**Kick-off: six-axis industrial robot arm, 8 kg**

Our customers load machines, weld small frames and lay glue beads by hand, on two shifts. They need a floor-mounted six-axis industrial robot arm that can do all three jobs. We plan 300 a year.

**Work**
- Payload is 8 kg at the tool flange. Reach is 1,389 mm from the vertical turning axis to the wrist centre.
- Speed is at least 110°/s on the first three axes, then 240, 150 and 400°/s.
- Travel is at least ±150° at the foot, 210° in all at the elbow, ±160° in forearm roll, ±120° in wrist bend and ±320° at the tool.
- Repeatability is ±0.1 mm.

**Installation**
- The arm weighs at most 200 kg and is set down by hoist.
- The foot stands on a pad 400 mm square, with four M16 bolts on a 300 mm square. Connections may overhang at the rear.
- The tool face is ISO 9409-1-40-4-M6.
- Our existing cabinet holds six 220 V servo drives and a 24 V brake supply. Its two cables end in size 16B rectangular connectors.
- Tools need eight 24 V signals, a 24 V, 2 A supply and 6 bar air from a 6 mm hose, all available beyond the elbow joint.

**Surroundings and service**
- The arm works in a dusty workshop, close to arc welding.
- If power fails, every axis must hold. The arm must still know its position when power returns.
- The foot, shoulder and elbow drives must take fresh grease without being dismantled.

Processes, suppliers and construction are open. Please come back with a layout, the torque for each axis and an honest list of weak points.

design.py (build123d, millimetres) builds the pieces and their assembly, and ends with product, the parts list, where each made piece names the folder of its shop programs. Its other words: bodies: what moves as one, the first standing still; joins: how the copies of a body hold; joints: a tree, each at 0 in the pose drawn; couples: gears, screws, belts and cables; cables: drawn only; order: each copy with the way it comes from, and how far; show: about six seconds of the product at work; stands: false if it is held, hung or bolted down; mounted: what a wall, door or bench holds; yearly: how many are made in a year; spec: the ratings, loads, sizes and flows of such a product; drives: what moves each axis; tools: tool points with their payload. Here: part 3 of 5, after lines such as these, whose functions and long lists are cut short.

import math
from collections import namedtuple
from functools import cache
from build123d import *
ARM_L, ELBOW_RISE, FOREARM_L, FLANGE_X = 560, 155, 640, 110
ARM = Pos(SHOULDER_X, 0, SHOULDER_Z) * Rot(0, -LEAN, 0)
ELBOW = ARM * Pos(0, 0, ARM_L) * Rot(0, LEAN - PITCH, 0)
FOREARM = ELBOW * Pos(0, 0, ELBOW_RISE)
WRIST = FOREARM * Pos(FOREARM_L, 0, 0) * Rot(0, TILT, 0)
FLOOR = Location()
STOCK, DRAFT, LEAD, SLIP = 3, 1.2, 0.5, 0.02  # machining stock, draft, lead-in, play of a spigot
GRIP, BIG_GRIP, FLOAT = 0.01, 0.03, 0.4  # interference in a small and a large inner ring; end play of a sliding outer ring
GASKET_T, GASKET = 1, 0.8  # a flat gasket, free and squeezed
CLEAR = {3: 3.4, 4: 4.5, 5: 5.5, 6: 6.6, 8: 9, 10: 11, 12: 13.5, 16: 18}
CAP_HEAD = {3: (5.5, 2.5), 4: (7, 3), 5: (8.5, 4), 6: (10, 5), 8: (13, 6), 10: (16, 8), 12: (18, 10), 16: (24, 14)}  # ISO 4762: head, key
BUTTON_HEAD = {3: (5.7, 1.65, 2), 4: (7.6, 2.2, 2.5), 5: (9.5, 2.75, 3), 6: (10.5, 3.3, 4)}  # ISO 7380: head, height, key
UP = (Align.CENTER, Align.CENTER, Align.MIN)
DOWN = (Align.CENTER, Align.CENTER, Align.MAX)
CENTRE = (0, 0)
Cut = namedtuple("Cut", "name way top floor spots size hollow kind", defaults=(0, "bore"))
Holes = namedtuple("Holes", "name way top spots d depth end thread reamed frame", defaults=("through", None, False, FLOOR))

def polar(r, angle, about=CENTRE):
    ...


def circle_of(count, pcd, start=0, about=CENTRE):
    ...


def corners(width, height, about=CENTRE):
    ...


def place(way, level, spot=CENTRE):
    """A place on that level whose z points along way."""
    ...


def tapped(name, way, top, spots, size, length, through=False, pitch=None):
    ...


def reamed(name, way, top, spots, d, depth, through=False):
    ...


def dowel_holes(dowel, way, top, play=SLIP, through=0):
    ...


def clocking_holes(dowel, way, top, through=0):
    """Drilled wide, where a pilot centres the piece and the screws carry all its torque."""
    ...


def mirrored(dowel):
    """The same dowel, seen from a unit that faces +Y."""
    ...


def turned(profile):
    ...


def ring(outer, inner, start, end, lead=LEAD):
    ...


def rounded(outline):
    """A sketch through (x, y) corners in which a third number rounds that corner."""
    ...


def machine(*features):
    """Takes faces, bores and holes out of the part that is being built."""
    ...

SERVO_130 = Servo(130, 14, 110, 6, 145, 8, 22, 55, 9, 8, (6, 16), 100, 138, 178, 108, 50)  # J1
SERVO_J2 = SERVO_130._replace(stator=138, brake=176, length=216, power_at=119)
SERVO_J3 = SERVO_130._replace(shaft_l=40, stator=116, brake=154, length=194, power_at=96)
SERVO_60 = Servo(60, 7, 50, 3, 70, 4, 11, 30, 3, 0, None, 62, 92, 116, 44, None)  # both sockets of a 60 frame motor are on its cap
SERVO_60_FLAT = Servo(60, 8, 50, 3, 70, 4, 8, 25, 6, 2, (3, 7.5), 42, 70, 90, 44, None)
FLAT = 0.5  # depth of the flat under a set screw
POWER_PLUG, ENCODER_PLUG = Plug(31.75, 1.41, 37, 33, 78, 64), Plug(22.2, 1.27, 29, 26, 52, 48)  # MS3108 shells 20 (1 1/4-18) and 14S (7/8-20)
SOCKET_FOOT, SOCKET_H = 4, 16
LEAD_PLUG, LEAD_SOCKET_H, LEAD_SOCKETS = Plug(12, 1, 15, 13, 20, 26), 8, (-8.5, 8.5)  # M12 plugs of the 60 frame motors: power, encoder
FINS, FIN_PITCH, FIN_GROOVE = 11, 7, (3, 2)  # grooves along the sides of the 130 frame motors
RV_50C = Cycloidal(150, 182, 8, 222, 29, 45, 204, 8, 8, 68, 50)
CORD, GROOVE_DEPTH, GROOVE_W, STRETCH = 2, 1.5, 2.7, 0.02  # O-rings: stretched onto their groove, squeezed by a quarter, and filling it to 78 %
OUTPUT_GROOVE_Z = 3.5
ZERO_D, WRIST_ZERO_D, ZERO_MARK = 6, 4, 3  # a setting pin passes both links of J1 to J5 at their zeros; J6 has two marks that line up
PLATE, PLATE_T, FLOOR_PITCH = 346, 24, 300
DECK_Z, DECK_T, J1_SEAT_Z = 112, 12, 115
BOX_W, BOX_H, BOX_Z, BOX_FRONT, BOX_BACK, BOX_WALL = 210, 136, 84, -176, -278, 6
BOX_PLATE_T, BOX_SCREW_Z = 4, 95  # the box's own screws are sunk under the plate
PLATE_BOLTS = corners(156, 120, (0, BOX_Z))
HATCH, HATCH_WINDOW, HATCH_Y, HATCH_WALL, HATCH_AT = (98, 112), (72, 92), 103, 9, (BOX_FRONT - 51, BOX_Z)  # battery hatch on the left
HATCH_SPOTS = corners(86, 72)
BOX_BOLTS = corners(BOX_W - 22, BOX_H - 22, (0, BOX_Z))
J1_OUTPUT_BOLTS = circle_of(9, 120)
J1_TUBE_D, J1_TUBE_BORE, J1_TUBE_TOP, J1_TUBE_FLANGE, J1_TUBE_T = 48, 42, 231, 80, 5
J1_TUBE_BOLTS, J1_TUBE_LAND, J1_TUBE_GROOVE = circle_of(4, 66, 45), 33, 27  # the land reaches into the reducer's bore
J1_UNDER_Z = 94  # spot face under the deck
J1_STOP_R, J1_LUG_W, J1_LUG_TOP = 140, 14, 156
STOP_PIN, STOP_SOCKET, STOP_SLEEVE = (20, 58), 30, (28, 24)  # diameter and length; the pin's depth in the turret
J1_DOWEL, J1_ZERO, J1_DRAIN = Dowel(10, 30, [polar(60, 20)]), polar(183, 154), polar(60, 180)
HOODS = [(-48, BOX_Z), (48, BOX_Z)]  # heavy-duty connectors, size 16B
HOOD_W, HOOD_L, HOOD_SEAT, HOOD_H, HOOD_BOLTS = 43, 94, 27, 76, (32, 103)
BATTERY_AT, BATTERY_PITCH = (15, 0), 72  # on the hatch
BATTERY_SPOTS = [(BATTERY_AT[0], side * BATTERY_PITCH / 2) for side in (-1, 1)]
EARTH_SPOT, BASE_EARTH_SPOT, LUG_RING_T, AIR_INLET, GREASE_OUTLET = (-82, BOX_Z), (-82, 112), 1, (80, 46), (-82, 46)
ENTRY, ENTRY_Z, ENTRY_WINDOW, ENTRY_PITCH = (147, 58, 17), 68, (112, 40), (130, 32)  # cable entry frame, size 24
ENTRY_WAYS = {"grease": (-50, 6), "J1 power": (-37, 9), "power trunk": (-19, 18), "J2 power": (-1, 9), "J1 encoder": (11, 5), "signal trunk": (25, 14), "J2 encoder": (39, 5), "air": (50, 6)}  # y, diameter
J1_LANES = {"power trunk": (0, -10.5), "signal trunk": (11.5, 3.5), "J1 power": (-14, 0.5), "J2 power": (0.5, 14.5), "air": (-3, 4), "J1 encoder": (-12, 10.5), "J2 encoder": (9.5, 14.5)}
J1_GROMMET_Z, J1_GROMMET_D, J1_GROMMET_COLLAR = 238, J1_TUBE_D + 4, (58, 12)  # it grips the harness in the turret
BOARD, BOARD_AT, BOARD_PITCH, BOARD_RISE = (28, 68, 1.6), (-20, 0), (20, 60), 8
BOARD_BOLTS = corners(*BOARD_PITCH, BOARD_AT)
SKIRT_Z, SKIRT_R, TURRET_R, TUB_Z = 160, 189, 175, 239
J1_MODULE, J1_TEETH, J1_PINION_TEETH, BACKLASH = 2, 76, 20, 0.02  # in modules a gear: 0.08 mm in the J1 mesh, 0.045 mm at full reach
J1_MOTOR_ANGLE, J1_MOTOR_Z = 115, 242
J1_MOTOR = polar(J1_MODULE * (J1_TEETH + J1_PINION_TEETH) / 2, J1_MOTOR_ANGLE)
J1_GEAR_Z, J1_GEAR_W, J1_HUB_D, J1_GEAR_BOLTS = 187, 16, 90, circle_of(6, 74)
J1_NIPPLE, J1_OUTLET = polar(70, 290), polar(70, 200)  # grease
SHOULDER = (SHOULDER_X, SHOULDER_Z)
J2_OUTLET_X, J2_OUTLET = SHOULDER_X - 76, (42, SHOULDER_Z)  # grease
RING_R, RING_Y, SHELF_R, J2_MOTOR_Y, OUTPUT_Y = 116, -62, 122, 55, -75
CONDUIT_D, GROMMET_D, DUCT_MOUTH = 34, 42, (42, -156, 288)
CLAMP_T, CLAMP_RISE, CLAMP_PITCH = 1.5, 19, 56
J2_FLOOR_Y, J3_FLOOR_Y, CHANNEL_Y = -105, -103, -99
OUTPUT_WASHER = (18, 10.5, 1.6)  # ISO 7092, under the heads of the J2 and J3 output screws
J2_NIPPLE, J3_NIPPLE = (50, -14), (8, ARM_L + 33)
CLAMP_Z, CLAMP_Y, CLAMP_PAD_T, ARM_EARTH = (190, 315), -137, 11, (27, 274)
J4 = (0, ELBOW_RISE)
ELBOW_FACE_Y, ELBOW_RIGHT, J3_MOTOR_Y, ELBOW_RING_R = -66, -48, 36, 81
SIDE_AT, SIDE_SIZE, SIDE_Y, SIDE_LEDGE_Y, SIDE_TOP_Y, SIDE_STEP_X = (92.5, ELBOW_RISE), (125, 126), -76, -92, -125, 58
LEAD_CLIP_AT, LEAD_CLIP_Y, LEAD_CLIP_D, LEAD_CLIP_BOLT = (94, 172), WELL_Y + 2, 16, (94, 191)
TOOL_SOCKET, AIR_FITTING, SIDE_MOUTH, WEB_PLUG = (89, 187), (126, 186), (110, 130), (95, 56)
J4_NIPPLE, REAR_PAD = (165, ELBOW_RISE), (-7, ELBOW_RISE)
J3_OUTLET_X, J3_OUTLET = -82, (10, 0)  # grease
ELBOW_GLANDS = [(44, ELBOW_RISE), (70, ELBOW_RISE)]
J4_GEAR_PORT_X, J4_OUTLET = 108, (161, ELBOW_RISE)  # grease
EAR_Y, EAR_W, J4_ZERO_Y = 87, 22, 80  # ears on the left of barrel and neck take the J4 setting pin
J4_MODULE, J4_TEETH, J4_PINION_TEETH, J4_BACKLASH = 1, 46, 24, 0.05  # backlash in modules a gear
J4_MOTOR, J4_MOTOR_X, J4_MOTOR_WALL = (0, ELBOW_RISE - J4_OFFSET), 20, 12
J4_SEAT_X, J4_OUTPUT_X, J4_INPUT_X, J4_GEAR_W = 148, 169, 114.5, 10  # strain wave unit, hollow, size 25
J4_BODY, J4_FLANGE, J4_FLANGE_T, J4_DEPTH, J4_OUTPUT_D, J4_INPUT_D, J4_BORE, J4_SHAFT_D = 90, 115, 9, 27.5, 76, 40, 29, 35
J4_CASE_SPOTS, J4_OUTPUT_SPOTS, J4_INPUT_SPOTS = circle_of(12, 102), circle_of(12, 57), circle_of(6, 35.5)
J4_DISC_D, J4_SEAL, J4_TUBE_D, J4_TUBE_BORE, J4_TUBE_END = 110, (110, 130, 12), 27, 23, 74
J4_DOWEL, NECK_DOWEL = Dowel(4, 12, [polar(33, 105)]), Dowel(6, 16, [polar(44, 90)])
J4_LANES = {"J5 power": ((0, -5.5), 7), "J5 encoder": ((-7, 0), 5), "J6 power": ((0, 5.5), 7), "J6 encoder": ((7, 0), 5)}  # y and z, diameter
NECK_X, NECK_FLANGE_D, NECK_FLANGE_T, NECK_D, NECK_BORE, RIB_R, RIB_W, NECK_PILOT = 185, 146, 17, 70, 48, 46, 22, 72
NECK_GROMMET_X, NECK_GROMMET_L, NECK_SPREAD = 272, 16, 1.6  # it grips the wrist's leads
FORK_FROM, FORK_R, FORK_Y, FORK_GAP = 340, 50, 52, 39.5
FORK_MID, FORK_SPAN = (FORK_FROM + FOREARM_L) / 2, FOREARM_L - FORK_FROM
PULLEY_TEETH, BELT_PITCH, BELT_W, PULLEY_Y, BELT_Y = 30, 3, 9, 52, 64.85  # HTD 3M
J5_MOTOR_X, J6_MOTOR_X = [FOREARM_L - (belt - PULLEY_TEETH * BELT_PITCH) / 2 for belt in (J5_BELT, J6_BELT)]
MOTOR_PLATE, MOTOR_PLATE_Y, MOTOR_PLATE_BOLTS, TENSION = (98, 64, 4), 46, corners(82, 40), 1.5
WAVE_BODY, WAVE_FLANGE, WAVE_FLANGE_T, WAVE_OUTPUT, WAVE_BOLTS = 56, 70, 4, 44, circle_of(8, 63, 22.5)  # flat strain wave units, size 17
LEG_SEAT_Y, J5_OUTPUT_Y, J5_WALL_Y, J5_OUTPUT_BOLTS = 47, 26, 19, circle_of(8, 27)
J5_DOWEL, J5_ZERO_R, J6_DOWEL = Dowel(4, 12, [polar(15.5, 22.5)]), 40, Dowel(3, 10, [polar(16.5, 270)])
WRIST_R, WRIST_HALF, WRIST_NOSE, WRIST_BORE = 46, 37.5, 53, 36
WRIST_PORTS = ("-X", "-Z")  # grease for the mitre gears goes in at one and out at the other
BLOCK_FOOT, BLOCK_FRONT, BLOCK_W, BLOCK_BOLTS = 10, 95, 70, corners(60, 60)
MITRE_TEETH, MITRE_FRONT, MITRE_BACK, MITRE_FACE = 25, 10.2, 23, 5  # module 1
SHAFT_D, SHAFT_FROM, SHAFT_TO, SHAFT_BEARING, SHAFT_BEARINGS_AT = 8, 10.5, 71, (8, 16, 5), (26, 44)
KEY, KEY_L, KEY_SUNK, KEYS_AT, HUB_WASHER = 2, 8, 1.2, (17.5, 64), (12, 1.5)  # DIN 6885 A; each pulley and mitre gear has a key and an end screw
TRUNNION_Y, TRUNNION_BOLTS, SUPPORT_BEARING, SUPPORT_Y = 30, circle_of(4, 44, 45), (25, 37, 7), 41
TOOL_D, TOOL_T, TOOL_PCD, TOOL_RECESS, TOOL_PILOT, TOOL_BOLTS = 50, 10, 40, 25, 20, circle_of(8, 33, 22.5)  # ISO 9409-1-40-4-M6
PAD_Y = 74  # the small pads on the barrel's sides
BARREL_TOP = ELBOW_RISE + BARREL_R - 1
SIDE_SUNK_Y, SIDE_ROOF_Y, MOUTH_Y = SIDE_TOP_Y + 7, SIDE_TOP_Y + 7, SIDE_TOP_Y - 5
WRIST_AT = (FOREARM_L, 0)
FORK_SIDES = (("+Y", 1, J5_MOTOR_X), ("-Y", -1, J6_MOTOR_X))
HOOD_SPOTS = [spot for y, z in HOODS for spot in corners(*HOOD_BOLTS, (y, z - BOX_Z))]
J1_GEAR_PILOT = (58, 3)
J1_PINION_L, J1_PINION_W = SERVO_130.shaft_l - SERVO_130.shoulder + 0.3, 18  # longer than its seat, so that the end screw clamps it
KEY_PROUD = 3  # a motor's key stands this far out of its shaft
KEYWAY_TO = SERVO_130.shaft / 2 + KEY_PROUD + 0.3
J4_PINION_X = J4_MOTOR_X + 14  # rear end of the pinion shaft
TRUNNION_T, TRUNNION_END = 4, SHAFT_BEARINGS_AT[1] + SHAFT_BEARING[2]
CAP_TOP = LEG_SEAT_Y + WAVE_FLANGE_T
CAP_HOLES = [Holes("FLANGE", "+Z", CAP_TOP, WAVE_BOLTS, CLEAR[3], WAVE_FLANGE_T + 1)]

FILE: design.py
def bearing_cap_profile():
    seat, floor = SUPPORT_BEARING[1] / 2, SUPPORT_Y + SUPPORT_BEARING[2] + FLOAT  # the support bearing floats
    return [(seat, FORK_GAP, LEAD), (WAVE_BODY / 2 - SLIP, FORK_GAP, LEAD), (WAVE_BODY / 2 - SLIP, LEG_SEAT_Y), (WAVE_FLANGE / 2, LEG_SEAT_Y, 0.3), (WAVE_FLANGE / 2, CAP_TOP, 0.3),
            (16, CAP_TOP, 0.3), (16, floor), (seat, floor)]


def make_bearing_cap():
    with BuildPart() as cap:
        add(turned(bearing_cap_profile()))
        machine(*CAP_HOLES)
    return cap.part


# A bevel shaft's end screw clamps mitre gear, mesh shim, both inner rings and their spacer against its collar; the outer rings then hold the web between them.
SHAFT_ENDS = [tapped("END SCREW", way, z, [CENTRE], *SERVO_60_FLAT.end_screw) for way, z in (("-Z", SHAFT_FROM), ("+Z", SHAFT_TO))]
KEY_SEATS = [place("+X", SHAFT_D / 2 - KEY_SUNK, (0, z)) for z in KEYS_AT]
COLLAR_D = 10.4


def bevel_shaft_profile():
    """z is the distance from the wrist's centre."""
    r = SHAFT_D / 2 - 0.005
    return [(0, SHAFT_FROM), (r, SHAFT_FROM, LEAD), (r, TRUNNION_END), (COLLAR_D / 2, TRUNNION_END), (COLLAR_D / 2, PULLEY_Y), (r, PULLEY_Y), (r, SHAFT_TO, LEAD), (0, SHAFT_TO)]


def make_bevel_shaft():
    with BuildPart() as shaft:
        add(turned(bevel_shaft_profile()))
        with BuildSketch(*[Plane(seat) for seat in KEY_SEATS]):
            SlotOverall(KEY_L, KEY, rotation=90)
        extrude(amount=KEY, mode=Mode.SUBTRACT)
        machine(*SHAFT_ENDS)
    return shaft.part


SPACER_FROM = SHAFT_BEARINGS_AT[0] + SHAFT_BEARING[2]
SPACER_L, SHIM_L = SHAFT_BEARINGS_AT[1] - SPACER_FROM, SHAFT_BEARINGS_AT[0] - MITRE_BACK  # the shim is chosen for the mitre gears' backlash


def spacer_profile(length):
    return [(SHAFT_D / 2 + 0.1, 0, 0.2), (COLLAR_D / 2, 0, 0.2), (COLLAR_D / 2, length, 0.2), (SHAFT_D / 2 + 0.1, length, 0.2)]


def make_bearing_spacer():
    with BuildPart() as spacer:
        add(turned(spacer_profile(SPACER_L)))
    return spacer.part


def make_mesh_shim():
    with BuildPart() as shim:
        add(turned(spacer_profile(SHIM_L)))
    return shim.part


def make_hub_washer():
    with BuildPart() as washer:
        with BuildSketch():
            Circle(HUB_WASHER[0] / 2)
            Circle(CLEAR[3] / 2, mode=Mode.SUBTRACT)
        extrude(amount=HUB_WASHER[1])
    return washer.part


TOOL_DOWEL, TOOL_SUNK = polar(TOOL_PCD / 2, 90), 4

TOOL_HOLES = [
    tapped("TOOL SCREWS", "+Z", TOOL_T, circle_of(4, TOOL_PCD, 45), 6, TOOL_T + 1, True),
    Holes("SCREW HEADS", "+Z", TOOL_T, TOOL_BOLTS, 6, TOOL_SUNK, "flat"),
    Holes("OUTPUT SCREWS", "+Z", TOOL_T - TOOL_SUNK, TOOL_BOLTS, CLEAR[3], TOOL_T - TOOL_SUNK + 1),
    reamed("TOOL DOWEL", "+Z", TOOL_T, [TOOL_DOWEL], 6, TOOL_T + 1, True),
    clocking_holes(J6_DOWEL, "-Z", 0),
    Holes("J6 ZERO", "+X", TOOL_D / 2, [(0, TOOL_T / 2)], ZERO_MARK, 1, "point"),
]


def tool_flange_profile():
    pilot = TOOL_PILOT / 2 - SLIP
    return [(4, -2), (pilot, -2, LEAD), (pilot, 0), (TOOL_D / 2, 0, LEAD), (TOOL_D / 2, TOOL_T, LEAD), (TOOL_RECESS / 2, TOOL_T, 0.3), (TOOL_RECESS / 2, TOOL_T - 6), (4, TOOL_T - 6)]


def make_tool_flange():
    with BuildPart() as flange:
        add(turned(tool_flange_profile()))
        machine(*TOOL_HOLES)
    return flange.part


# ================================================================ wrist body and block, milled
WRIST_CUTS = [
    Cut("ROOM FOR THE J5 REDUCER", "+Y", WRIST_HALF, J5_OUTPUT_Y + 2, [CENTRE], WAVE_BODY + 2),
    Cut("PILOT FOR THE J5 REDUCER", "+Y", J5_OUTPUT_Y + 2, J5_OUTPUT_Y, [CENTRE], WAVE_OUTPUT, 0, "fit"),
    Cut("ROOM FOR THE TRUNNION", "-Y", -WRIST_HALF, -TRUNNION_Y, [CENTRE], 53),
    Cut("GEAR BORE", "-Y", -TRUNNION_Y, J5_WALL_Y, [CENTRE], WRIST_BORE, 0, "fit"),
    Cut("BORE FOR THE BLOCK", "+X", WRIST_NOSE, 4, [CENTRE], WRIST_BORE - 2, 0, "fit"),
]
WRIST_HOLES = [
    Holes("J5 OUTPUT", "+Y", J5_OUTPUT_Y, J5_OUTPUT_BOLTS, CLEAR[4], J5_OUTPUT_Y - J5_WALL_Y + 1),
    tapped("TRUNNION", "-Y", -TRUNNION_Y, TRUNNION_BOLTS, 3, 7),
    tapped("BLOCK", "+X", WRIST_NOSE, BLOCK_BOLTS, 5, 12),
    reamed("DATUM", "+Y", J5_OUTPUT_Y, [CENTRE], 10, J5_OUTPUT_Y - J5_WALL_Y + 1, True),  # both sides are bored true to it
    dowel_holes(J5_DOWEL, "+Y", J5_OUTPUT_Y, through=J5_OUTPUT_Y - J5_WALL_Y + 1),
    reamed("J5 ZERO", "-Y", -WRIST_HALF, [(-J5_ZERO_R, 0)], WRIST_ZERO_D, 8),
    *[holes for way in WRIST_PORTS for holes in (Holes("GREASE WAY", way, -WRIST_R, [CENTRE], 9, WRIST_R - WRIST_BORE / 2 + 2), tapped("GREASE PLUG", way, -WRIST_R, [CENTRE], 10, 12, pitch=1))],
]


def wrist_outline():
    with BuildSketch() as outline:
        Circle(WRIST_R)
        Rectangle(WRIST_NOSE, 2 * WRIST_HALF, align=(Align.MIN, Align.CENTER))
        fillet([v for v in outline.vertices() if 1 < v.X < WRIST_NOSE - 1], 12)
    return outline.sketch.face()


def make_wrist_body():
    with BuildPart() as wrist:
        extrude(Plane.XZ * wrist_outline(), amount=WRIST_HALF, both=True)
        machine(*WRIST_CUTS, *WRIST_HOLES)
    return wrist.part


J6_DEPTH = 26  # the J6 reducer's body in the block
BLOCK_SPIGOT = WRIST_BORE - 2 - 2 * SLIP
BLOCK_CUTS = [
    Cut("SEAT OF THE J6 REDUCER", "+Z", BLOCK_FRONT, BLOCK_FRONT - J6_DEPTH - 1, [CENTRE], WAVE_BODY, 0, "fit"),
    Cut("FRONT BEARING", "+Z", BLOCK_FRONT - J6_DEPTH - 1, SHAFT_BEARINGS_AT[1], [CENTRE], SHAFT_BEARING[1], 13, "fit"),
    Cut("REAR BEARING", "-Z", SHAFT_BEARINGS_AT[0], SHAFT_BEARINGS_AT[0] + SHAFT_BEARING[2], [CENTRE], SHAFT_BEARING[1], 13, "fit"),
]
BLOCK_HOLES = [
    Holes("SHAFT", "-Z", SHAFT_BEARINGS_AT[0], [CENTRE], 13, BLOCK_FRONT - J6_DEPTH - SHAFT_BEARINGS_AT[0] + 1),
    Holes("CORNER SCREWS", "-Z", WRIST_NOSE, BLOCK_BOLTS, CLEAR[5], BLOCK_FOOT + 1),
    tapped("J6 REDUCER", "+Z", BLOCK_FRONT, WAVE_BOLTS, 3, 7),
    Holes("J6 ZERO", "+X", BLOCK_W / 2, [(0, BLOCK_FRONT - 4)], ZERO_MARK, 1, "point"),
]


def block_outline():
    with BuildSketch() as outline:
        Rectangle(BLOCK_W, BLOCK_W)
        Rectangle(BLOCK_W + 3, BLOCK_W + 3, rotation=45, mode=Mode.INTERSECT)
        fillet(outline.vertices(), 8)
    return outline.sketch.face()


def block_foot_outline():
    with BuildSketch() as outline:
        RectangleRounded(2 * WRIST_HALF, 2 * WRIST_HALF, 3)
    return outline.sketch.face()


def make_wrist_block():
    """z is the distance from the wrist's centre."""
    with BuildPart() as block:
        extrude(Pos(0, 0, WRIST_NOSE) * block_foot_outline(), amount=BLOCK_FOOT, dir=(0, 0, 1))
        extrude(Pos(0, 0, WRIST_NOSE + BLOCK_FOOT) * block_outline(), amount=BLOCK_FRONT - WRIST_NOSE - BLOCK_FOOT, dir=(0, 0, 1))
        add(turned([(0, SHAFT_BEARINGS_AT[0]), (BLOCK_SPIGOT / 2, SHAFT_BEARINGS_AT[0], LEAD), (BLOCK_SPIGOT / 2, WRIST_NOSE), (0, WRIST_NOSE)]))
        machine(*BLOCK_CUTS, *BLOCK_HOLES)
    return block.part


# ================================================================ bought: fasteners, bearings, seals
@cache
def make_cap_screw(size, length):
    head, key = CAP_HEAD[size]
    with BuildPart() as screw:
        add(turned([(0, -length), (size / 2, -length, 0.12 * size), (size / 2, 0), (head / 2, 0), (head / 2, size, 0.09 * size), (0, size)]))
        with BuildSketch(Plane.XY.offset(size)):
            RegularPolygon(key / 2, 6, major_radius=False)
        extrude(amount=-0.55 * size, mode=Mode.SUBTRACT)
    return screw.part


def make_floor_anchor():
    """It goes on into the foundation, but is drawn only down to the floor"""
    with BuildPart() as anchor:
        add(make_cap_screw(16, PLATE_T - 1))
    return anchor.part


@cache
def make_button_screw(size, length):
    head, height, key = BUTTON_HEAD[size]
    with BuildPart() as screw:
        with BuildSketch(Plane.XZ):
            with BuildLine():
                Polyline((0.62 * key, height), (0, height), (0, -length), (size / 2, -length), (size / 2, 0), (head / 2, 0), (head / 2, 0.4))
                RadiusArc((head / 2, 0.4), (0.62 * key, height), -0.7 * head)
            make_face()
        revolve(axis=Axis.Z)
        with BuildSketch(Plane.XY.offset(height)):
            RegularPolygon(key / 2, 6, major_radius=False)
        extrude(amount=-0.6 * height, mode=Mode.SUBTRACT)
    return screw.part


@cache
def make_set_screw(size, length):
    with BuildPart() as screw:
        add(turned([(0, -length), (size / 2, -length, 0.12 * size), (size / 2, 0), (0, 0)]))
        with BuildSketch():
            RegularPolygon(size / 4, 6, major_radius=False)
        extrude(amount=-size / 2, mode=Mode.SUBTRACT)
    return screw.part


@cache
def make_output_washer():
    with BuildPart() as washer:
        with BuildSketch():
            Circle(OUTPUT_WASHER[0] / 2)
            Circle(OUTPUT_WASHER[1] / 2, mode=Mode.SUBTRACT)
        extrude(amount=OUTPUT_WASHER[2])
    return washer.part


@cache
def make_dowel(d, length):
    with BuildPart() as pin:
        add(turned([(0, -length / 2), ((d + GRIP) / 2, -length / 2, 0.1 * d), ((d + GRIP) / 2, length / 2, 0.1 * d), (0, length / 2)]))
    return pin.part


@cache
def make_key():
    with BuildPart() as key:
        with BuildSketch():
            SlotOverall(KEY_L, KEY, rotation=90)
        extrude(amount=KEY)
    return key.part


def keyway(start, end):
    """Cuts the keyway into the 8 mm bore of the hub that is being built."""
    with Locations((0, 0, start)):
        Box(SHAFT_D / 2 + KEY - KEY_SUNK + 0.2, KEY + 0.01, end - start, align=(Align.MIN, Align.CENTER, Align.MIN), mode=Mode.SUBTRACT)


@cache
def make_buffer(b):
    with BuildPart() as buffer:
        add(turned([(0, -b.stud_l), (b.stud / 2, -b.stud_l, LEAD), (b.stud / 2, 0), (b.d / 2, 0), (b.d / 2, b.height, 1), (0, b.height)]))
    return buffer.part


def make_stop_sleeve():
    with BuildPart() as sleeve:
        add(ring(STOP_SLEEVE[0], STOP_PIN[0] - 0.4, 0, STOP_SLEEVE[1], 1))
    return sleeve.part


@cache
def make_inner_ring(bore, outside, width):
    with BuildPart() as race:
        add(turned([(bore / 2, 0, 0.2), (bore / 2 + 0.16 * (outside - bore), 0), (bore / 2 + 0.16 * (outside - bore), width), (bore / 2, width, 0.2)]))
    return race.part


@cache
def make_outer_ring(bore, outside, width):
    with BuildPart() as race:
        add(ring(outside, bore + 0.32 * (outside - bore) + 0.1, 0, width, 0.3))
    return race.part


def make_lip_seal(bore, outside, width, dust_flange=0):
    r, case = bore / 2, outside / 2 + 0.1  # the case is sold 0.2 over its bore
    flange = [(case, width), (dust_flange / 2, width), (dust_flange / 2, width + 3.5), (r + 2, width + 3.5)] if dust_flange else [(case, width), (r + 2, width)]
    with BuildPart() as seal:
        add(turned([(case - 1.4, 0), (case, 0, LEAD), *flange, (r + 0.6, width - 1), (r - 0.15, 3), (r + 2, 2), (r + 2, width - 2.5), (case - 1.4, width - 2.5)]))
    return seal.part


@cache
def make_o_ring(seat):
    with BuildPart() as o_ring:
        Torus(seat / 2 - GROOVE_DEPTH + CORD / 2, CORD / 2)
    return o_ring.part


J4_TUBE_O_RING = round(J4_TUBE_D + 2 * (GROOVE_DEPTH - CORD))


def make_j4_tube_o_ring():
    with BuildPart() as o_ring:
        Torus((J4_TUBE_O_RING + CORD) / 2, CORD / 2)
    return o_ring.part


def groove(seat, z):
    """Cuts an O-ring's groove into the spigot that is being built."""
    add(ring(seat + 2, seat - 2 * GROOVE_DEPTH, z - GROOVE_W / 2, z + GROOVE_W / 2, 0.1), mode=Mode.SUBTRACT)


def make_grease_nipple():
    with BuildPart() as nipple:
        add(turned([(0, -5.5), (3, -5.5, LEAD), (3, 3), (2.2, 5), (2.2, 6.5), (3.2, 8), (3.2, 9), (2, 11), (0, 11)]))
        with BuildSketch():
            RegularPolygon(3.5, 6, major_radius=False)
        extrude(amount=3.5)
    return nipple.part


def make_core_plug():
    with BuildPart() as plug:
        add(turned([(0, -10), (12, -10, 1), (12, 0), (13.5, 0), (13.5, 1.5, LEAD), (0, 1.5)]))
        with BuildSketch(Plane.XY.offset(1.5)):
            RegularPolygon(6, 6, major_radius=False)
        extrude(amount=-7, mode=Mode.SUBTRACT)
    return plug.part


def make_outlet_plug():
    """DIN 906."""
    with BuildPart() as plug:
        add(turned([(0, -8), (5, -8, LEAD), (5, 0), (0, 0)]))
        with BuildSketch():
            RegularPolygon(2.5, 6, major_radius=False)
        extrude(amount=-4, mode=Mode.SUBTRACT)
    return plug.part


def make_earth_lug():
    with BuildPart() as lug:
        with BuildSketch():
            Circle(4)
            Rectangle(14, 4, align=(Align.MIN, Align.CENTER))
            Circle(2.15, mode=Mode.SUBTRACT)
        extrude(amount=LUG_RING_T)
        with Locations(place("+X", 7, (0, 2.2))):
            Cylinder(2.2, 7, align=UP)
    return lug.part


def make_cable_entry():
    """The frame and its slit rubber inserts, which grip the cables, are one solid"""
    with BuildPart() as frame:
        with BuildSketch():
            RectangleRounded(*ENTRY[:2], 5)
            with GridLocations(*ENTRY_PITCH, 2, 2):
                Circle(CLEAR[5] / 2, mode=Mode.SUBTRACT)
            for y, d in ENTRY_WAYS.values():
                with Locations((y, 0)):
                    Circle(d / 2, mode=Mode.SUBTRACT)
        extrude(amount=ENTRY[2])
    return frame.part


def make_cable_gland():
    with BuildPart() as gland:
        add(turned([(5, -8), (8, -8, LEAD), (8, 0), (9, 0), (9, 20, 3), (5, 20)]))
        with BuildSketch(Plane.XY, Plane.XY.offset(9)):
            RegularPolygon(10, 6, major_radius=False)
            Circle(6, mode=Mode.SUBTRACT)
        extrude(amount=5)
    return gland.part


def make_conduit_grommet():
    """A lip lies on each side of the wall; the ribs that hold the conduit by its corrugations are left out"""
    bore, r, length = CONDUIT_D / 2, GROMMET_D / 2, SIDE_ROOF_Y - MOUTH_Y
    with BuildPart() as grommet:
        add(turned([(bore, -2, 1), (r + 3, -2), (r + 3, 0), (r + 0.1, 0), (r + 0.1, length), (r + 0.8, length), (r - 0.5, length + 2), (bore, length + 2, 1)]))
    return grommet.part


def make_harness_grommet():
    """It is slit to take the leads; the slits are left out"""
    r, collar, high = J1_GROMMET_D / 2 + 0.3, J1_GROMMET_COLLAR[0] / 2, J1_GROMMET_COLLAR[1]
    low = J1_TUBE_TOP + 2 - J1_GROMMET_Z
    with BuildPart() as grommet:
        add(turned([(0, low), (r, low, 1), (r, 0), (collar, 0), (collar, high, 2), (0, high)]))
        machine(*[Holes(name, "+Z", high, [spot], ENTRY_WAYS[name][1], high - low + 1) for name, spot in J1_LANES.items()])
    return grommet.part


def make_neck_grommet():
    """It is slit to take the leads; the slits are left out"""
    with BuildPart() as grommet:
        add(turned([(0, 0), (NECK_BORE / 2 + 0.8, 0, 2), (NECK_BORE / 2 + 0.8, NECK_GROMMET_L, 2), (0, NECK_GROMMET_L)]))
        machine(*[Holes(name, "+Z", NECK_GROMMET_L, [(NECK_SPREAD * y, NECK_SPREAD * z)], d, NECK_GROMMET_L + 1) for name, ((y, z), d) in J4_LANES.items()])
    return grommet.part


def make_board_spacer():
    with BuildPart() as spacer:
        with BuildSketch():
            RegularPolygon(2.75, 6, major_radius=False)
        extrude(amount=BOARD_RISE)
        Cylinder(1.5, BOX_PLATE_T, align=DOWN)
        with Locations((0, 0, BOARD_RISE)):
            Cylinder(1.5, 6, align=DOWN, mode=Mode.SUBTRACT)
    return spacer.part


CLAMP_FOOT = 3


def make_clamp(bore, pitch, sides):
    """With a foot on each of those sides; the rib that lies in a conduit's corrugation is left out"""
    rise = bore / 2 + CLAMP_RISE - CONDUIT_D / 2
    with BuildPart() as clamp:
        with BuildSketch(Plane.XZ):
            with Locations((0, rise)):
                Circle(bore / 2 + CLAMP_T)
            for side in sides:
                align = (Align.MIN if side > 0 else Align.MAX, Align.MIN)
                Rectangle(bore / 2 + CLAMP_T, rise, align=align)
                Rectangle(pitch / 2 + 5.5, CLAMP_FOOT, align=align)
            with Locations((0, rise)):
                Circle(bore / 2, mode=Mode.SUBTRACT)
        extrude(amount=8, both=True)
        machine(Holes("FEET", "+Z", CLAMP_FOOT, [(side * pitch / 2, 0) for side in sides], CLEAR[5], CLAMP_FOOT + 1))
    return clamp.part


# ================================================================ bought: servo motors; the flange face is z = 0, the shaft points up, the sockets along +x
def servo_outline(m, waist):
    with BuildSketch() as outline:
        Rectangle(m.frame, m.frame)
        Rectangle(*[m.pcd + 2.8 * m.screw] * 2, rotation=45, mode=Mode.INTERSECT)
        if waist:  # the corners are hollowed for the screws
            with Locations(*corners(*[m.pcd / math.sqrt(2) + 2 * m.screw] * 2)):
                RectangleRounded(3.9 * m.screw, 3.9 * m.screw, 0.95 * m.screw, mode=Mode.SUBTRACT)
    return outline.sketch.face()


def socket(plug, x, z):
    """Adds a plug's socket to the side of the motor that is being built."""
    with Locations(place("+X", x, (0, z))):
        Box(plug.nut, plug.nut, SOCKET_FOOT + 6, align=(Align.CENTER, Align.CENTER, Align.CENTER))
        Cylinder(plug.thread / 2, SOCKET_H, align=UP)


def encoder_at(m):
    return (m.brake + m.length) / 2 + 1


def lead_sockets(m):
    """The power and the encoder socket on the cap of a 60 frame motor."""
    return [place("+X", m.encoder / 2, (y, m.brake - encoder_at(m))) for y in LEAD_SOCKETS]


@cache
def make_motor_stator(m):
    with BuildPart() as stator:
        extrude(servo_outline(m, False), amount=m.flange, dir=(0, 0, -1))
        extrude(servo_outline(m, True), amount=m.stator, dir=(0, 0, -1))
        add(ring(m.pilot - SLIP, m.shaft + 6, -1, m.pilot_h))
        add(turned([(0, m.pilot_h), (m.shaft / 2 + 3.05, m.pilot_h), (m.shaft / 2 + 3.05, -m.flange), (0.26 * m.frame, -m.flange), (0.26 * m.frame, 8 - m.stator), (m.shaft / 2 + 0.05, 8 - m.stator),
                    (m.shaft / 2 + 0.05, -m.stator), (0, -m.stator)]), mode=Mode.SUBTRACT)
        machine(Holes("FLANGE", "+Z", 0, circle_of(4, m.pcd, 45), CLEAR[m.screw], m.flange + 1))
        if m.power_at:
            with BuildSketch(Plane.XY.offset(-m.flange)):
                with PolarLocations(m.frame / 2, 3, 90, 270):
                    with GridLocations(0, FIN_PITCH, 1, FINS):
                        Rectangle(2 * FIN_GROOVE[1], FIN_GROOVE[0])
            extrude(amount=m.flange - m.stator, mode=Mode.SUBTRACT)
            groove(m.pilot, m.pilot_h / 2)
            socket(POWER_PLUG, m.frame / 2, -m.power_at)
    return stator.part


@cache
def make_motor_brake(m):
    with BuildPart() as brake:
        extrude(servo_outline(m, True), amount=m.brake - m.stator, dir=(0, 0, -1))
        chamfer(brake.faces().sort_by(Axis.Z)[-1].edges(), 0.8)
        Cylinder(m.shaft / 2 + 0.5, m.length, align=DOWN, mode=Mode.SUBTRACT)
    return brake.part


@cache
def make_motor_encoder(m):
    with BuildPart() as encoder:
        with BuildSketch():
            RectangleRounded(m.encoder, m.encoder, 0.28 * m.encoder)
        extrude(amount=m.brake - m.length)
        fillet(encoder.faces().sort_by(Axis.Z)[0].edges(), 0.04 * m.encoder)
        Cylinder(m.shaft / 2 + 0.5, 11, align=DOWN, mode=Mode.SUBTRACT)
        if m.power_at:
            socket(ENCODER_PLUG, m.encoder / 2, m.brake - encoder_at(m))
        else:
            with Locations(*lead_sockets(m)):
                Cylinder(LEAD_PLUG.thread / 2, 2 * LEAD_SOCKET_H)
    return encoder.part


def shaft_end(m):
    return [tapped("END", "+Z", m.shaft_l, [CENTRE], *m.end_screw)] if m.end_screw else []


@cache
def make_motor_rotor(m):
    r, core, shoulder = m.shaft / 2 - 0.005, 0.26 * m.frame - 0.5, m.shoulder
    with BuildPart() as rotor:
        add(turned([(0, m.shaft_l), (r, m.shaft_l, LEAD), (r, shoulder), (r + 3, shoulder), (r + 3, -m.flange - 0.1), (core, -m.flange - 0.1), (core, 8.1 - m.stator), (r, 8.1 - m.stator),
                    (r, -m.brake - 10), (0, -m.brake - 10)]))
        if m.key == KEY:  # the key comes with the shaft, which is tapped for an end screw
            with Locations(Pos(0, 0, -MOTOR_PLATE_Y) * KEY_SEATS[1]):
                add(make_key())
        elif m.key:
            with BuildSketch(Plane.YZ.offset(r - 3)):
                with Locations((0, (m.shaft_l + shoulder) / 2)):
                    SlotOverall(m.shaft_l - shoulder - 6, m.key - 0.02, rotation=90)
            extrude(amount=3 + KEY_PROUD)
        else:
            with Locations((m.shaft / 2 - FLAT, 0, shoulder + 2)):
                Box(2, m.shaft, m.shaft_l, align=(Align.MIN, Align.CENTER, Align.MIN), mode=Mode.SUBTRACT)
        machine(*shaft_end(m))
    return rotor.part


@cache
def make_angle_plug(p):
    """It stands on the motor's side; the cable leaves along +x."""
    foot = SOCKET_FOOT + 1.5
    with BuildPart() as plug:
        add(turned([(p.thread / 2, foot), (p.nut / 2, foot, 1), (p.nut / 2, SOCKET_H + 6, 1), (p.barrel / 2, SOCKET_H + 6), (p.barrel / 2, p.rise), (0, p.rise), (0, SOCKET_H), (p.thread / 2, SOCKET_H)]))
        with Locations((0, 0, p.rise)):
            Sphere(p.barrel / 2 + 1, rotation=(0, -45, 0))
        with Locations(place("+X", 0, (0, p.rise))):
            add(turned([(0, 0), (p.barrel / 2 - 0.5, 0), (p.barrel / 2 - 0.5, p.reach - 26), (p.nut / 2 - 1, p.reach - 26, 1), (p.nut / 2 - 1, p.reach - 14, 1), (p.barrel / 2 - 3, p.reach - 14),
                        (p.barrel / 2 - 3, p.reach, 2), (5, p.reach), (5, p.reach - 8), (0, p.reach - 8)]))
        with Locations((p.reach - 7, 0, p.rise - 8)):  # saddle of the cable clamp
            Box(9, p.nut, 5)
    return plug.part


@cache
def make_lead_plug():
    """It stands on the motor's cap; the lead leaves along +x."""
    p, nut_top = LEAD_PLUG, LEAD_SOCKET_H + 3
    with BuildPart() as plug:
        add(turned([(p.thread / 2, 1), (p.nut / 2, 1, LEAD), (p.nut / 2, nut_top, LEAD), (p.barrel / 2, nut_top), (p.barrel / 2, p.rise), (0, p.rise), (0, LEAD_SOCKET_H), (p.thread / 2, LEAD_SOCKET_H)]))
        with Locations((0, 0, p.rise)):
            Sphere(p.barrel / 2 + 0.5, rotation=(0, -45, 0))
        with Locations(place("+X", 0, (0, p.rise))):
            add(turned([(0, 0), (p.barrel / 2 - 0.5, 0), (p.barrel / 2 - 0.5, p.reach, 1), (3.5, p.reach), (3.5, p.reach - 8), (0, p.reach - 8)]))
    return plug.part


# ================================================================ bought: reducers; the output face is z = 0, the motor side above it
@cache
def make_cycloidal_case(r):
    inner = r.output / 2 + 0.1
    with BuildPart() as case:
        add(turned([(inner, r.case_from), (r.case / 2, r.case_from, 1), (r.case / 2, r.flange_from), (r.flange / 2, r.flange_from, LEAD), (r.flange / 2, r.flange_to, LEAD), (r.case / 2 - SLIP, r.flange_to),
                    (r.case / 2 - SLIP, r.length, 1), (inner, r.length), (inner, r.flange_to), (inner - 6, r.flange_to), (inner - 6, r.flange_from + 4), (inner, r.flange_from + 4)]))
        groove(r.case, r.flange_to + 8)
        machine(Holes("FLANGE", "+Z", r.flange_to, circle_of(r.count, r.pcd), CLEAR[r.screw], r.flange_to - r.flange_from + 1))
    return case.part


def make_cycloidal_output(r, spots, dowel, hub=0, recess=None):
    """hub is the input of a hollow unit; recess is the open room between the two bolt pads of a solid one, where the grease goes in."""
    outer, bore = r.output / 2 - SLIP, r.bore / 2
    top = [(hub / 2 + 0.1, r.length), (hub / 2 + 0.1, r.length - 20.1), (bore, r.length - 20.1)] if hub else [(19, r.length), (19, r.length - 6), (bore, r.length - 6)]
    with BuildPart() as output:
        add(turned([(bore, 0, LEAD), (outer, 0, LEAD), (outer, r.flange_from + 3.9), (outer - 6, r.flange_from + 3.9), (outer - 6, r.flange_to + 0.1), (outer, r.flange_to + 0.1), (outer, r.length), *top]))
        machine(tapped("OUTPUT", "-Z", 0, spots, 10, 18), dowel_holes(dowel, "-Z", 0, 0))
        if hub:
            machine(Holes("GREASE WAY", "-Z", 0, [J1_DRAIN], 8, r.length + 1))
        if recess:
            machine(Cut("RECESS", "-Z", 0, 8, [CENTRE], (*recess, 8)))
            groove(r.output, OUTPUT_GROOVE_Z)
    return output.part


J1_HUB_TOP = J1_GEAR_Z - J1_SEAT_Z


def make_j1_reducer_input():
    bore, pilot = RV_50C.bore / 2, J1_GEAR_PILOT[0] / 2 - SLIP / 2
    with BuildPart() as hub:
        add(turned([(bore, RV_50C.length - 20), (J1_HUB_D / 2, RV_50C.length - 20), (J1_HUB_D / 2, J1_HUB_TOP, LEAD), (pilot, J1_HUB_TOP), (pilot, J1_HUB_TOP + 2.5, LEAD), (bore, J1_HUB_TOP + 2.5)]))
        machine(tapped("GEAR", "+Z", J1_HUB_TOP, J1_GEAR_BOLTS, 5, 12))
    return hub.part


INPUT_WEB = 8  # under the end screw's head


def make_input_gear(r, m, face):
    """A cycloidal reducer's long input gear; face is the motor's flange above the output face."""
    end, stem, bore = face - m.shaft_l, r.bore / 2 - 0.5, m.shaft / 2
    with BuildPart() as gear:
        add(turned([(5.5, 4), (stem, 4, LEAD), (stem, end - 6), (bore + 6, end - 6, 1), (bore + 6, face - 10, 1), (bore, face - 10, LEAD), (bore, end), (CLEAR[6] / 2, end), (CLEAR[6] / 2, end - INPUT_WEB), (5.5, end - INPUT_WEB)]))
        with Locations((0, 0, end)):
            Box(KEYWAY_TO, m.key, m.shaft_l, align=(Align.MIN, Align.CENTER, Align.MIN), mode=Mode.SUBTRACT)
    return gear.part


J4_OUT, J4_IN = J4_OUTPUT_X - J4_SEAT_X, J4_INPUT_X - J4_SEAT_X  # this unit stands on its flange, output up
J4_CAM_R, J4_CAM_FROM = 30, -5


def make_j4_reducer_housing():
    body, out = J4_BODY / 2 - SLIP, J4_OUTPUT_D / 2 + 0.1
    with BuildPart() as housing:
        add(turned([(J4_INPUT_D / 2 + 0.1, -J4_DEPTH), (body, -J4_DEPTH, LEAD), (body, 0), (J4_FLANGE / 2, 0, LEAD), (J4_FLANGE / 2, J4_FLANGE_T, LEAD), (body, J4_FLANGE_T), (body, J4_OUT - 3, LEAD),
                    (out, J4_OUT - 3), (out, 3.9), (J4_CAM_R + 0.1, 3.9), (J4_CAM_R + 0.1, J4_CAM_FROM - 0.1), (J4_INPUT_D / 2 + 0.1, J4_CAM_FROM - 0.1)]))
        machine(Holes("FLANGE", "+Z", J4_FLANGE_T, J4_CASE_SPOTS, CLEAR[4], J4_FLANGE_T + 1))
    return housing.part


def make_j4_reducer_output():
    with BuildPart() as output:
        add(ring(J4_OUTPUT_D - SLIP, J4_SHAFT_D + 0.2, 4, J4_OUT))
        machine(tapped("OUTPUT", "+Z", J4_OUT, J4_OUTPUT_SPOTS, 4, 8.5), dowel_holes(J4_DOWEL, "+Z", J4_OUT, 0))
    return output.part


def make_j4_wave_generator():
    with BuildPart() as shaft:
        add(turned([(J4_BORE / 2, J4_IN), (J4_INPUT_D / 2 - SLIP / 2, J4_IN, 0.3), (J4_INPUT_D / 2 - SLIP / 2, J4_CAM_FROM), (J4_CAM_R, J4_CAM_FROM), (J4_CAM_R, 3.9),
                    (J4_SHAFT_D / 2, 3.9), (J4_SHAFT_D / 2, J4_OUT - 1), (J4_BORE / 2, J4_OUT - 1)]))
        machine(tapped("INPUT", "-Z", J4_IN, J4_INPUT_SPOTS, 3, 7))
    return shaft.part


# The wrist's units: z is the distance from the wrist's centre, but for the J5 output from its own output face.
TOOL_X = FLANGE_X - TOOL_T


def make_j5_reducer_housing():
    body, out = WAVE_BODY / 2 - SLIP, WAVE_OUTPUT / 2 + 0.1
    with BuildPart() as housing:
        add(turned([(out, J5_OUTPUT_Y + 3), (body, J5_OUTPUT_Y + 3, LEAD), (body, LEG_SEAT_Y), (WAVE_FLANGE / 2, LEG_SEAT_Y, 0.3), (WAVE_FLANGE / 2, CAP_TOP, 0.3), (6.05, CAP_TOP), (6.05, LEG_SEAT_Y - 1),
                    (18, LEG_SEAT_Y - 1), (18, J5_OUTPUT_Y + 11.1), (out, J5_OUTPUT_Y + 11.1)]))
        machine(*CAP_HOLES)
    return housing.part


def make_j5_reducer_output():
    with BuildPart() as output:
        Cylinder(WAVE_OUTPUT / 2 - SLIP, 11, align=UP)
        chamfer(output.edges().sort_by(Axis.Z)[0], LEAD)
        machine(tapped("OUTPUT", "-Z", 0, J5_OUTPUT_BOLTS, 4, 6.5), dowel_holes(mirrored(J5_DOWEL), "-Z", 0, 0))
    return output.part


def make_j5_wave_generator():
    r = SHAFT_D / 2 - 0.005
    with BuildPart() as shaft:
        add(turned([(0, J5_OUTPUT_Y + 11.2), (17.9, J5_OUTPUT_Y + 11.2), (17.9, LEG_SEAT_Y - 1.1), (6, LEG_SEAT_Y - 1.1), (6, PULLEY_Y), (r, PULLEY_Y), (r, SHAFT_TO, LEAD), (0, SHAFT_TO)]))
        with Locations(KEY_SEATS[1]):
            add(make_key())
        machine(SHAFT_ENDS[1])
    return shaft.part


def make_j6_reducer_housing():
    body, out, back = WAVE_BODY / 2 - SLIP, WAVE_OUTPUT / 2 + 0.1, BLOCK_FRONT - J6_DEPTH
    with BuildPart() as housing:
        add(turned([(7.05, back), (body, back, LEAD), (body, BLOCK_FRONT), (WAVE_FLANGE / 2, BLOCK_FRONT, 0.3), (WAVE_FLANGE / 2, BLOCK_FRONT + WAVE_FLANGE_T, 0.3), (out, BLOCK_FRONT + WAVE_FLANGE_T),
                    (out, TOOL_X - 12.1), (18, TOOL_X - 12.1), (18, back + 5), (7.05, back + 5)]))
        machine(Holes("FLANGE", "+Z", BLOCK_FRONT + WAVE_FLANGE_T, WAVE_BOLTS, CLEAR[3], WAVE_FLANGE_T + 1))
    return housing.part


def make_j6_reducer_output():
    with BuildPart() as output:
        add(turned([(0, TOOL_X - 12), (WAVE_OUTPUT / 2, TOOL_X - 12), (WAVE_OUTPUT / 2, TOOL_X, 0.3), (TOOL_PILOT / 2, TOOL_X, 0.3), (TOOL_PILOT / 2, TOOL_X - 3), (0, TOOL_X - 3)]))
        machine(tapped("OUTPUT", "+Z", TOOL_X, TOOL_BOLTS, 3, 7.5), dowel_holes(J6_DOWEL, "+Z", TOOL_X, 0))
    return output.part


def make_j6_wave_generator():
    back = BLOCK_FRONT - J6_DEPTH
    with BuildPart() as hub:
        add(turned([(0, TOOL_X - 12.2), (17.9, TOOL_X - 12.2), (17.9, back + 5.1), (7, back + 5.1), (7, back - 10, LEAD), (0, back - 10)]))
        machine(Cut("BORE", "-Z", back - 10, SHAFT_TO + 1, [CENTRE], SHAFT_D, 0, "fit"))
        keyway(back - 10, SHAFT_TO + 1)
    return hub.part


# ================================================================ bought: wrist transmission
PULLEY_R, PULLEY_HUB, PULLEY_L = PULLEY_TEETH * BELT_PITCH / (2 * math.pi), 6.5, SHAFT_TO - PULLEY_Y + 0.2  # longer than its seat, so that the end screw clamps it
BELT_LAND, BELT_BACK = 0.38, 0.8


def make_pulley():
    with BuildPart() as pulley:
        add(turned([(SHAFT_D / 2, 0, 0.3), (10, 0, LEAD), (10, PULLEY_HUB), (16, PULLEY_HUB), (16, PULLEY_HUB + 1.2), (PULLEY_R - BELT_LAND, PULLEY_HUB + 1.2), (PULLEY_R - BELT_LAND, PULLEY_L - 1.2),
                    (16, PULLEY_L - 1.2), (16, PULLEY_L), (SHAFT_D / 2, PULLEY_L)]))
        with BuildSketch(Plane.XY.offset(PULLEY_HUB + 1.2)):
            with PolarLocations(PULLEY_R - 0.7, PULLEY_TEETH):
                Circle(0.95)
        extrude(amount=PULLEY_L - PULLEY_HUB - 2.4, mode=Mode.SUBTRACT)
        keyway(0, PULLEY_L)
    return pulley.part


def make_belt(length):
    """It runs round pulleys at the origin and on -x."""
    span = (length - PULLEY_TEETH * BELT_PITCH) / 2
    with BuildPart() as belt:
        with BuildSketch():
            with Locations((-span / 2, 0)):
                SlotCenterToCenter(span, 2 * (PULLEY_R + BELT_BACK))
                SlotCenterToCenter(span, 2 * (PULLEY_R - BELT_LAND), mode=Mode.SUBTRACT)
        extrude(amount=BELT_W / 2, both=True)
    return belt.part


def make_mitre_gear():
    """Module 1; the pitch cone's apex is the origin."""
    cone, root_half = MITRE_TEETH / math.sqrt(2), math.sqrt(0.5)
    toe = 1 - MITRE_FACE / cone
    on_back = lambda across, high, share: Vector((cone + high) * root_half, across, (cone - high) * root_half) * share
    flank = [(1.02, -1.5), (0.9, -0.6), (0.7, 0), (0.3, 1)]
    tooth = Solid.make_loft([Wire.make_polygon([on_back(s * w, h, share) for s in (1, -1) for w, h in flank[::s]]) for share in (1, toe)])
    heel, tip = on_back(0, -1.25, 1), on_back(0, -1.25, toe)
    with BuildPart() as gear:
        add(turned([(SHAFT_D / 2, MITRE_FRONT), (tip.X - 0.6, MITRE_FRONT), (tip.X, tip.Z), (heel.X, heel.Z), (10, heel.Z + heel.X - 10), (10, MITRE_BACK, LEAD), (SHAFT_D / 2, MITRE_BACK)]))
        with PolarLocations(0, MITRE_TEETH):
            add(tooth)
        keyway(0, MITRE_BACK)
    return gear.part


# ================================================================ bought: connectors and battery
HOOD_FOOT, BATTERY_EAR = 4, 4


def make_bulkhead_socket():
    with BuildPart() as housing:
        with BuildSketch():
            RectangleRounded(HOOD_W, HOOD_BOLTS[1] + 10, 4)
        extrude(amount=HOOD_FOOT)
        with BuildSketch():
            RectangleRounded(HOOD_W, HOOD_L, 5)
        extrude(amount=HOOD_SEAT)
        with BuildSketch(Plane.XY.offset(HOOD_SEAT)):  # the insert
            RectangleRounded(34, 78, 3)
        extrude(amount=10)
        with BuildSketch(Plane.XY.offset(HOOD_SEAT - 9)):  # the pins of the latches
            with Locations(*corners(HOOD_W + 3, 56)):
                Rectangle(6, 6)
        extrude(amount=6)
        machine(Holes("FOOT", "+Z", HOOD_FOOT, corners(*HOOD_BOLTS), CLEAR[4], HOOD_FOOT + 1))
    return housing.part


def make_hood():
    with BuildPart() as hood:
        with BuildSketch(Plane.YZ):
            add(rounded([(-HOOD_L / 2, HOOD_SEAT), (HOOD_L / 2, HOOD_SEAT), (HOOD_L / 2, HOOD_SEAT + 24, 20), (31, HOOD_SEAT + HOOD_H, 6), (-31, HOOD_SEAT + HOOD_H, 6), (-HOOD_L / 2, HOOD_SEAT + 24, 20)]))
        extrude(amount=HOOD_W / 2, both=True)
        fillet([e for face in hood.faces().filter_by(Axis.X) for e in face.edges() if e.center().Z > HOOD_SEAT + 1], 4)
        with BuildSketch(Plane.XY.offset(HOOD_SEAT)):
            RectangleRounded(34.2, 78.2, 3)
        extrude(amount=HOOD_H - 30, mode=Mode.SUBTRACT)
        with Locations(*[place("+X", 0, (y, HOOD_SEAT + 12)) for y in (-28, 28)]):  # latch pegs
            Cylinder(3, HOOD_W + 10)
            Cylinder(3, 34.2, mode=Mode.SUBTRACT)
        with BuildSketch(Plane.XY.offset(HOOD_SEAT + HOOD_H)):  # cable gland
            RegularPolygon(16, 6, major_radius=False)
        extrude(amount=8)
        with Locations((0, 0, HOOD_SEAT + HOOD_H)):
            add(ring(29, 16, 0, 32, 2))
    return hood.part

def make_latch():
    """One of a socket's two levers, closed over the hood's peg."""
    with BuildPart() as latch:
        with BuildSketch(Plane.YZ.offset(-HOOD_W / 2 - 3)):
            add(rounded([(19, HOOD_SEAT - 13, 4), (42, HOOD_SEAT - 13, 6), (HOOD_L / 2 + 20, HOOD_SEAT + 6, 2), (HOOD_L / 2 + 20, HOOD_SEAT + 22, 2), (HOOD_L / 2, HOOD_SEAT + 22), (19, HOOD_SEAT + 19, 5)]))
            with Locations((28, HOOD_SEAT + 12)):
                Circle(3, mode=Mode.SUBTRACT)
            with Locations((28, HOOD_SEAT - 6)):
                Rectangle(6, 6, mode=Mode.SUBTRACT)
        extrude(amount=HOOD_W + 6)
        Box(HOOD_W + 1, HOOD_L + 35, 200, mode=Mode.SUBTRACT)
    return latch.part


def make_battery_pack():
    with BuildPart() as pack:
        with BuildSketch():
            RectangleRounded(16, BATTERY_PITCH + 12, 3)
        extrude(amount=BATTERY_EAR)
        with BuildSketch():
            RectangleRounded(34, 58, 4)
        extrude(amount=34)
        machine(Holes("EARS", "+Z", BATTERY_EAR, [(0, y) for _, y in BATTERY_SPOTS], CLEAR[4], BATTERY_EAR + 1))
    return pack.part


def make_tool_socket():
    with BuildPart() as plug:
        with BuildSketch():
            RectangleRounded(40, 40, 3.5)
        extrude(amount=3)
        add(turned([(0, -12), (12, -12, LEAD), (12, 0), (16, 0), (16, 11, 1), (12, 11), (12, 19, LEAD), (0, 19)]))
        machine(Holes("FLANGE", "+Z", 3, corners(31, 31), CLEAR[3], 4))
    return plug.part


def make_socket_cap():
    with BuildPart() as cap:
        add(turned([(12, 11), (14, 11), (14, 22, 1.5), (0, 22), (0, 19), (12, 19)]))
    return cap.part


BARB_END = 16


@cache
def make_hose_fitting(barbed=True):
    """Push-in outside; a bulkhead fitting has a barb inside."""
    inside = [(1.5, -BARB_END), (2, -BARB_END), (2.4, -12), (2, -12), (2, -7)] if barbed else [(1.5, -7)]
    with BuildPart() as fitting:
        add(turned([*inside, (5, -7, LEAD), (5, 0), (6.5, 0), (6.5, 14, 1), (4.5, 14), (4.5, 15), (6, 15), (6, 17), (3, 17), (3, 3), (1.5, 3)]))
        with BuildSketch():
            RegularPolygon(7, 6, major_radius=False)
            Circle(5, mode=Mode.SUBTRACT)
        extrude(amount=7)
    return fitting.part


def make_blanking_plug():
    with BuildPart() as plug:
        add(turned([(0, 3), (3, 3, LEAD), (3, 19), (4.5, 19), (4.5, 23, LEAD), (0, 23)]))
    return plug.part


# ================================================================ places
def spin(angle):
    return Rot(0, 0, angle)


def mesh_turn(teeth, pinion_teeth, toward, pinion_zero):
    """How far a pinion is turned from pinion_zero to mesh with a wheel that has a tooth on +x and sees it at the angle toward."""
    return (toward + 180 + 180 / pinion_teeth + toward * teeth / pinion_teeth - pinion_zero) % (360 / pinion_teeth)


J1_PINION_TURN = mesh_turn(J1_TEETH, J1_PINION_TEETH, J1_MOTOR_ANGLE, J1_MOTOR_ANGLE + 90)
J4_PINION_TURN = mesh_turn(J4_TEETH, J4_PINION_TEETH, -90, 0)
J1_REDUCER = Pos(0, 0, J1_SEAT_Z)
J1_SERVO = Pos(*J1_MOTOR, J1_MOTOR_Z) * spin(J1_MOTOR_ANGLE + 90) * Rot(180, 0, 0)
J1_PINION_Z = J1_MOTOR_Z - SERVO_130.shoulder - J1_PINION_L
J1_PINION = Pos(*J1_MOTOR, J1_PINION_Z) * spin(J1_MOTOR_ANGLE + 90)
J2_REDUCER = place("+Y", OUTPUT_Y, SHOULDER)
J2_SERVO = place("-Y", J2_MOTOR_Y, SHOULDER) * spin(-90)
J3_REDUCER = ELBOW * place("+Y", OUTPUT_Y)
J3_SERVO = ELBOW * place("-Y", J3_MOTOR_Y) * spin(-90)
J4_REDUCER = ELBOW * place("+X", J4_SEAT_X, J4)
J4_SERVO = ELBOW * place("+X", J4_MOTOR_X, J4_MOTOR)
J4_PINION = ELBOW * place("+X", J4_PINION_X, J4_MOTOR)
J5_SERVO = FOREARM * place("+Y", MOTOR_PLATE_Y, (J5_MOTOR_X, 0))
J6_SERVO = FOREARM * place("-Y", -MOTOR_PLATE_Y, (J6_MOTOR_X, 0))
LEFT_LEG, RIGHT_LEG = FOREARM * place("+Y", 0, WRIST_AT), FOREARM * place("-Y", 0, WRIST_AT)
CROSS, NOSE = WRIST * place("-Y", 0), WRIST * place("+X", 0)
CROSS_SHAFT, NOSE_SHAFT = CROSS, NOSE * spin(180 + 180 / MITRE_TEETH)  # a tooth of one mitre gear meets a gap of the other
PLATE_X = BOX_BACK - BOX_PLATE_T
SOCKETS = [place("+X", PLATE_X, spot) * Rot(0, 180, 0) for spot in HOODS]
HATCH_PLACE = place("-Y", HATCH_Y + GASKET + BOX_PLATE_T, HATCH_AT)
HATCH_INSIDE = HATCH_PLACE * Pos(0, 0, BOX_PLATE_T)
BEVEL_SHAFTS = (CROSS_SHAFT, NOSE_SHAFT)
PULLEYS = [J5_SERVO * Pos(0, 0, PULLEY_Y - MOTOR_PLATE_Y), LEFT_LEG * Pos(0, 0, PULLEY_Y), J6_SERVO * Pos(0, 0, PULLEY_Y - MOTOR_PLATE_Y), CROSS_SHAFT * Pos(0, 0, PULLEY_Y)]
HUB_ENDS = [*[at * Pos(0, 0, PULLEY_L) for at in PULLEYS], *[at * place("-Z", MITRE_FRONT) for at in BEVEL_SHAFTS]]
SHAFT_BEARINGS = [at * Pos(0, 0, z) for at in (CROSS, NOSE) for z in SHAFT_BEARINGS_AT]
POWER_PLUGS, ENCODER_PLUGS = [], []
for servo, m, power_turn, encoder_turn in ((J1_SERVO, SERVO_130, 180, 125), (J2_SERVO, SERVO_J2, 90, 55), (J3_SERVO, SERVO_J3, -65, -30)):
    POWER_PLUGS.append(servo * place("+X", m.frame / 2, (0, -m.power_at)) * spin(power_turn))
    ENCODER_PLUGS.append(servo * place("+X", m.encoder / 2, (0, -encoder_at(m))) * spin(encoder_turn))
SMALL_SERVOS = [(J4_SERVO, SERVO_60, 90), (J5_SERVO, SERVO_60_FLAT, 180), (J6_SERVO, SERVO_60_FLAT, 0)]  # and how far each cap is turned
CAPS = [servo * Pos(0, 0, -m.brake) * spin(turn) for servo, m, turn in SMALL_SERVOS]
LEAD_POWER_PLUGS, LEAD_ENCODER_PLUGS = [[cap * lead_sockets(m)[k] * spin(90) for cap, (_, m, _) in zip(CAPS, SMALL_SERVOS)] for k in (0, 1)]
NIPPLES = [ARM * place("-Y", J2_FLOOR_Y, J2_NIPPLE), ARM * place("-Y", J3_FLOOR_Y, J3_NIPPLE), ELBOW * place("-Y", -PAD_Y + 3, J4_NIPPLE), place("+Z", TUB_Z, J1_NIPPLE),
           ELBOW * place("+Y", PAD_Y, (J4_GEAR_PORT_X, ELBOW_RISE))]
OUTLETS = [place("+Z", TUB_Z, J1_OUTLET), place("-X", J2_OUTLET_X + 3, J2_OUTLET), ELBOW * place("-X", J3_OUTLET_X, J3_OUTLET), ELBOW * place("+Y", EAR_Y - 1, J4_OUTLET),
           ELBOW * place("+Z", BARREL_TOP - 1, (J4_GEAR_PORT_X, 0)), *[WRIST * place(way, 1 - WRIST_R) for way in WRIST_PORTS]]
AIR_FITTINGS = [ELBOW * place("-Y", SIDE_TOP_Y + 1, AIR_FITTING), place("-X", PLATE_X, AIR_INLET)]
DRAIN_FITTING, DRAIN_OUTLET = place("-Z", J1_UNDER_Z, J1_DRAIN), place("-X", PLATE_X, GREASE_OUTLET)
EARTH_LUGS = [place("+X", BOX_BACK, EARTH_SPOT) * spin(90), place("-X", BOX_FRONT, BASE_EARTH_SPOT) * spin(90), ARM * place("-Y", CLAMP_Y, ARM_EARTH) * spin(90)]
LEAD_CLIP = ELBOW * place("-Y", LEAD_CLIP_Y, LEAD_CLIP_AT) * spin(90)
STOP_PIN_PLACE = Pos(J1_STOP_R, 0, SKIRT_Z + STOP_SOCKET - STOP_PIN[1])
FORK_FACES = [FOREARM * place(way, s * FORK_Y, (FORK_MID, 0)) for way, s, _ in FORK_SIDES]
GLANDS = [ELBOW * place("+Y", PAD_Y, spot) for spot in ELBOW_GLANDS]

# Every set of screws: the body that it moves with, its standard, size and length, and the seats of its heads.
Screws = namedtuple("Screws", "body standard size length frame way level spots")
CAP, BUTTON = "ISO4762", "ISO7380"
SCREWS = {
    "J1 output screw": Screws("base", CAP, 10, 35, FLOOR, "-Z", J1_UNDER_Z, J1_OUTPUT_BOLTS),
    "J1 tube screw": Screws("base", CAP, 5, 14, FLOOR, "-Z", J1_UNDER_Z - J1_TUBE_T, J1_TUBE_BOLTS),
    "Box screw": Screws("base", CAP, 6, 110, FLOOR, "-X", BOX_FRONT - BOX_SCREW_Z, BOX_BOLTS),
    "Plate screw": Screws("base", CAP, 5, 16, FLOOR, "-X", PLATE_X, PLATE_BOLTS),
    "Hatch screw": Screws("base", CAP, 4, 12, HATCH_PLACE, "-Z", 0, HATCH_SPOTS),
    "Socket screw": Screws("base", CAP, 4, 8, FLOOR, "-X", PLATE_X - HOOD_FOOT, [(y, z + BOX_Z) for y, z in HOOD_SPOTS]),
    "Battery screw": Screws("base", CAP, 4, 8, HATCH_INSIDE, "+Z", BATTERY_EAR, BATTERY_SPOTS),
    "Board screw": Screws("base", CAP, 3, 6, HATCH_INSIDE, "+Z", BOARD_RISE + BOARD[2], BOARD_BOLTS),
    "Earth screw": Screws("base", CAP, 4, 5, FLOOR, "+X", BOX_BACK + LUG_RING_T, [EARTH_SPOT]),
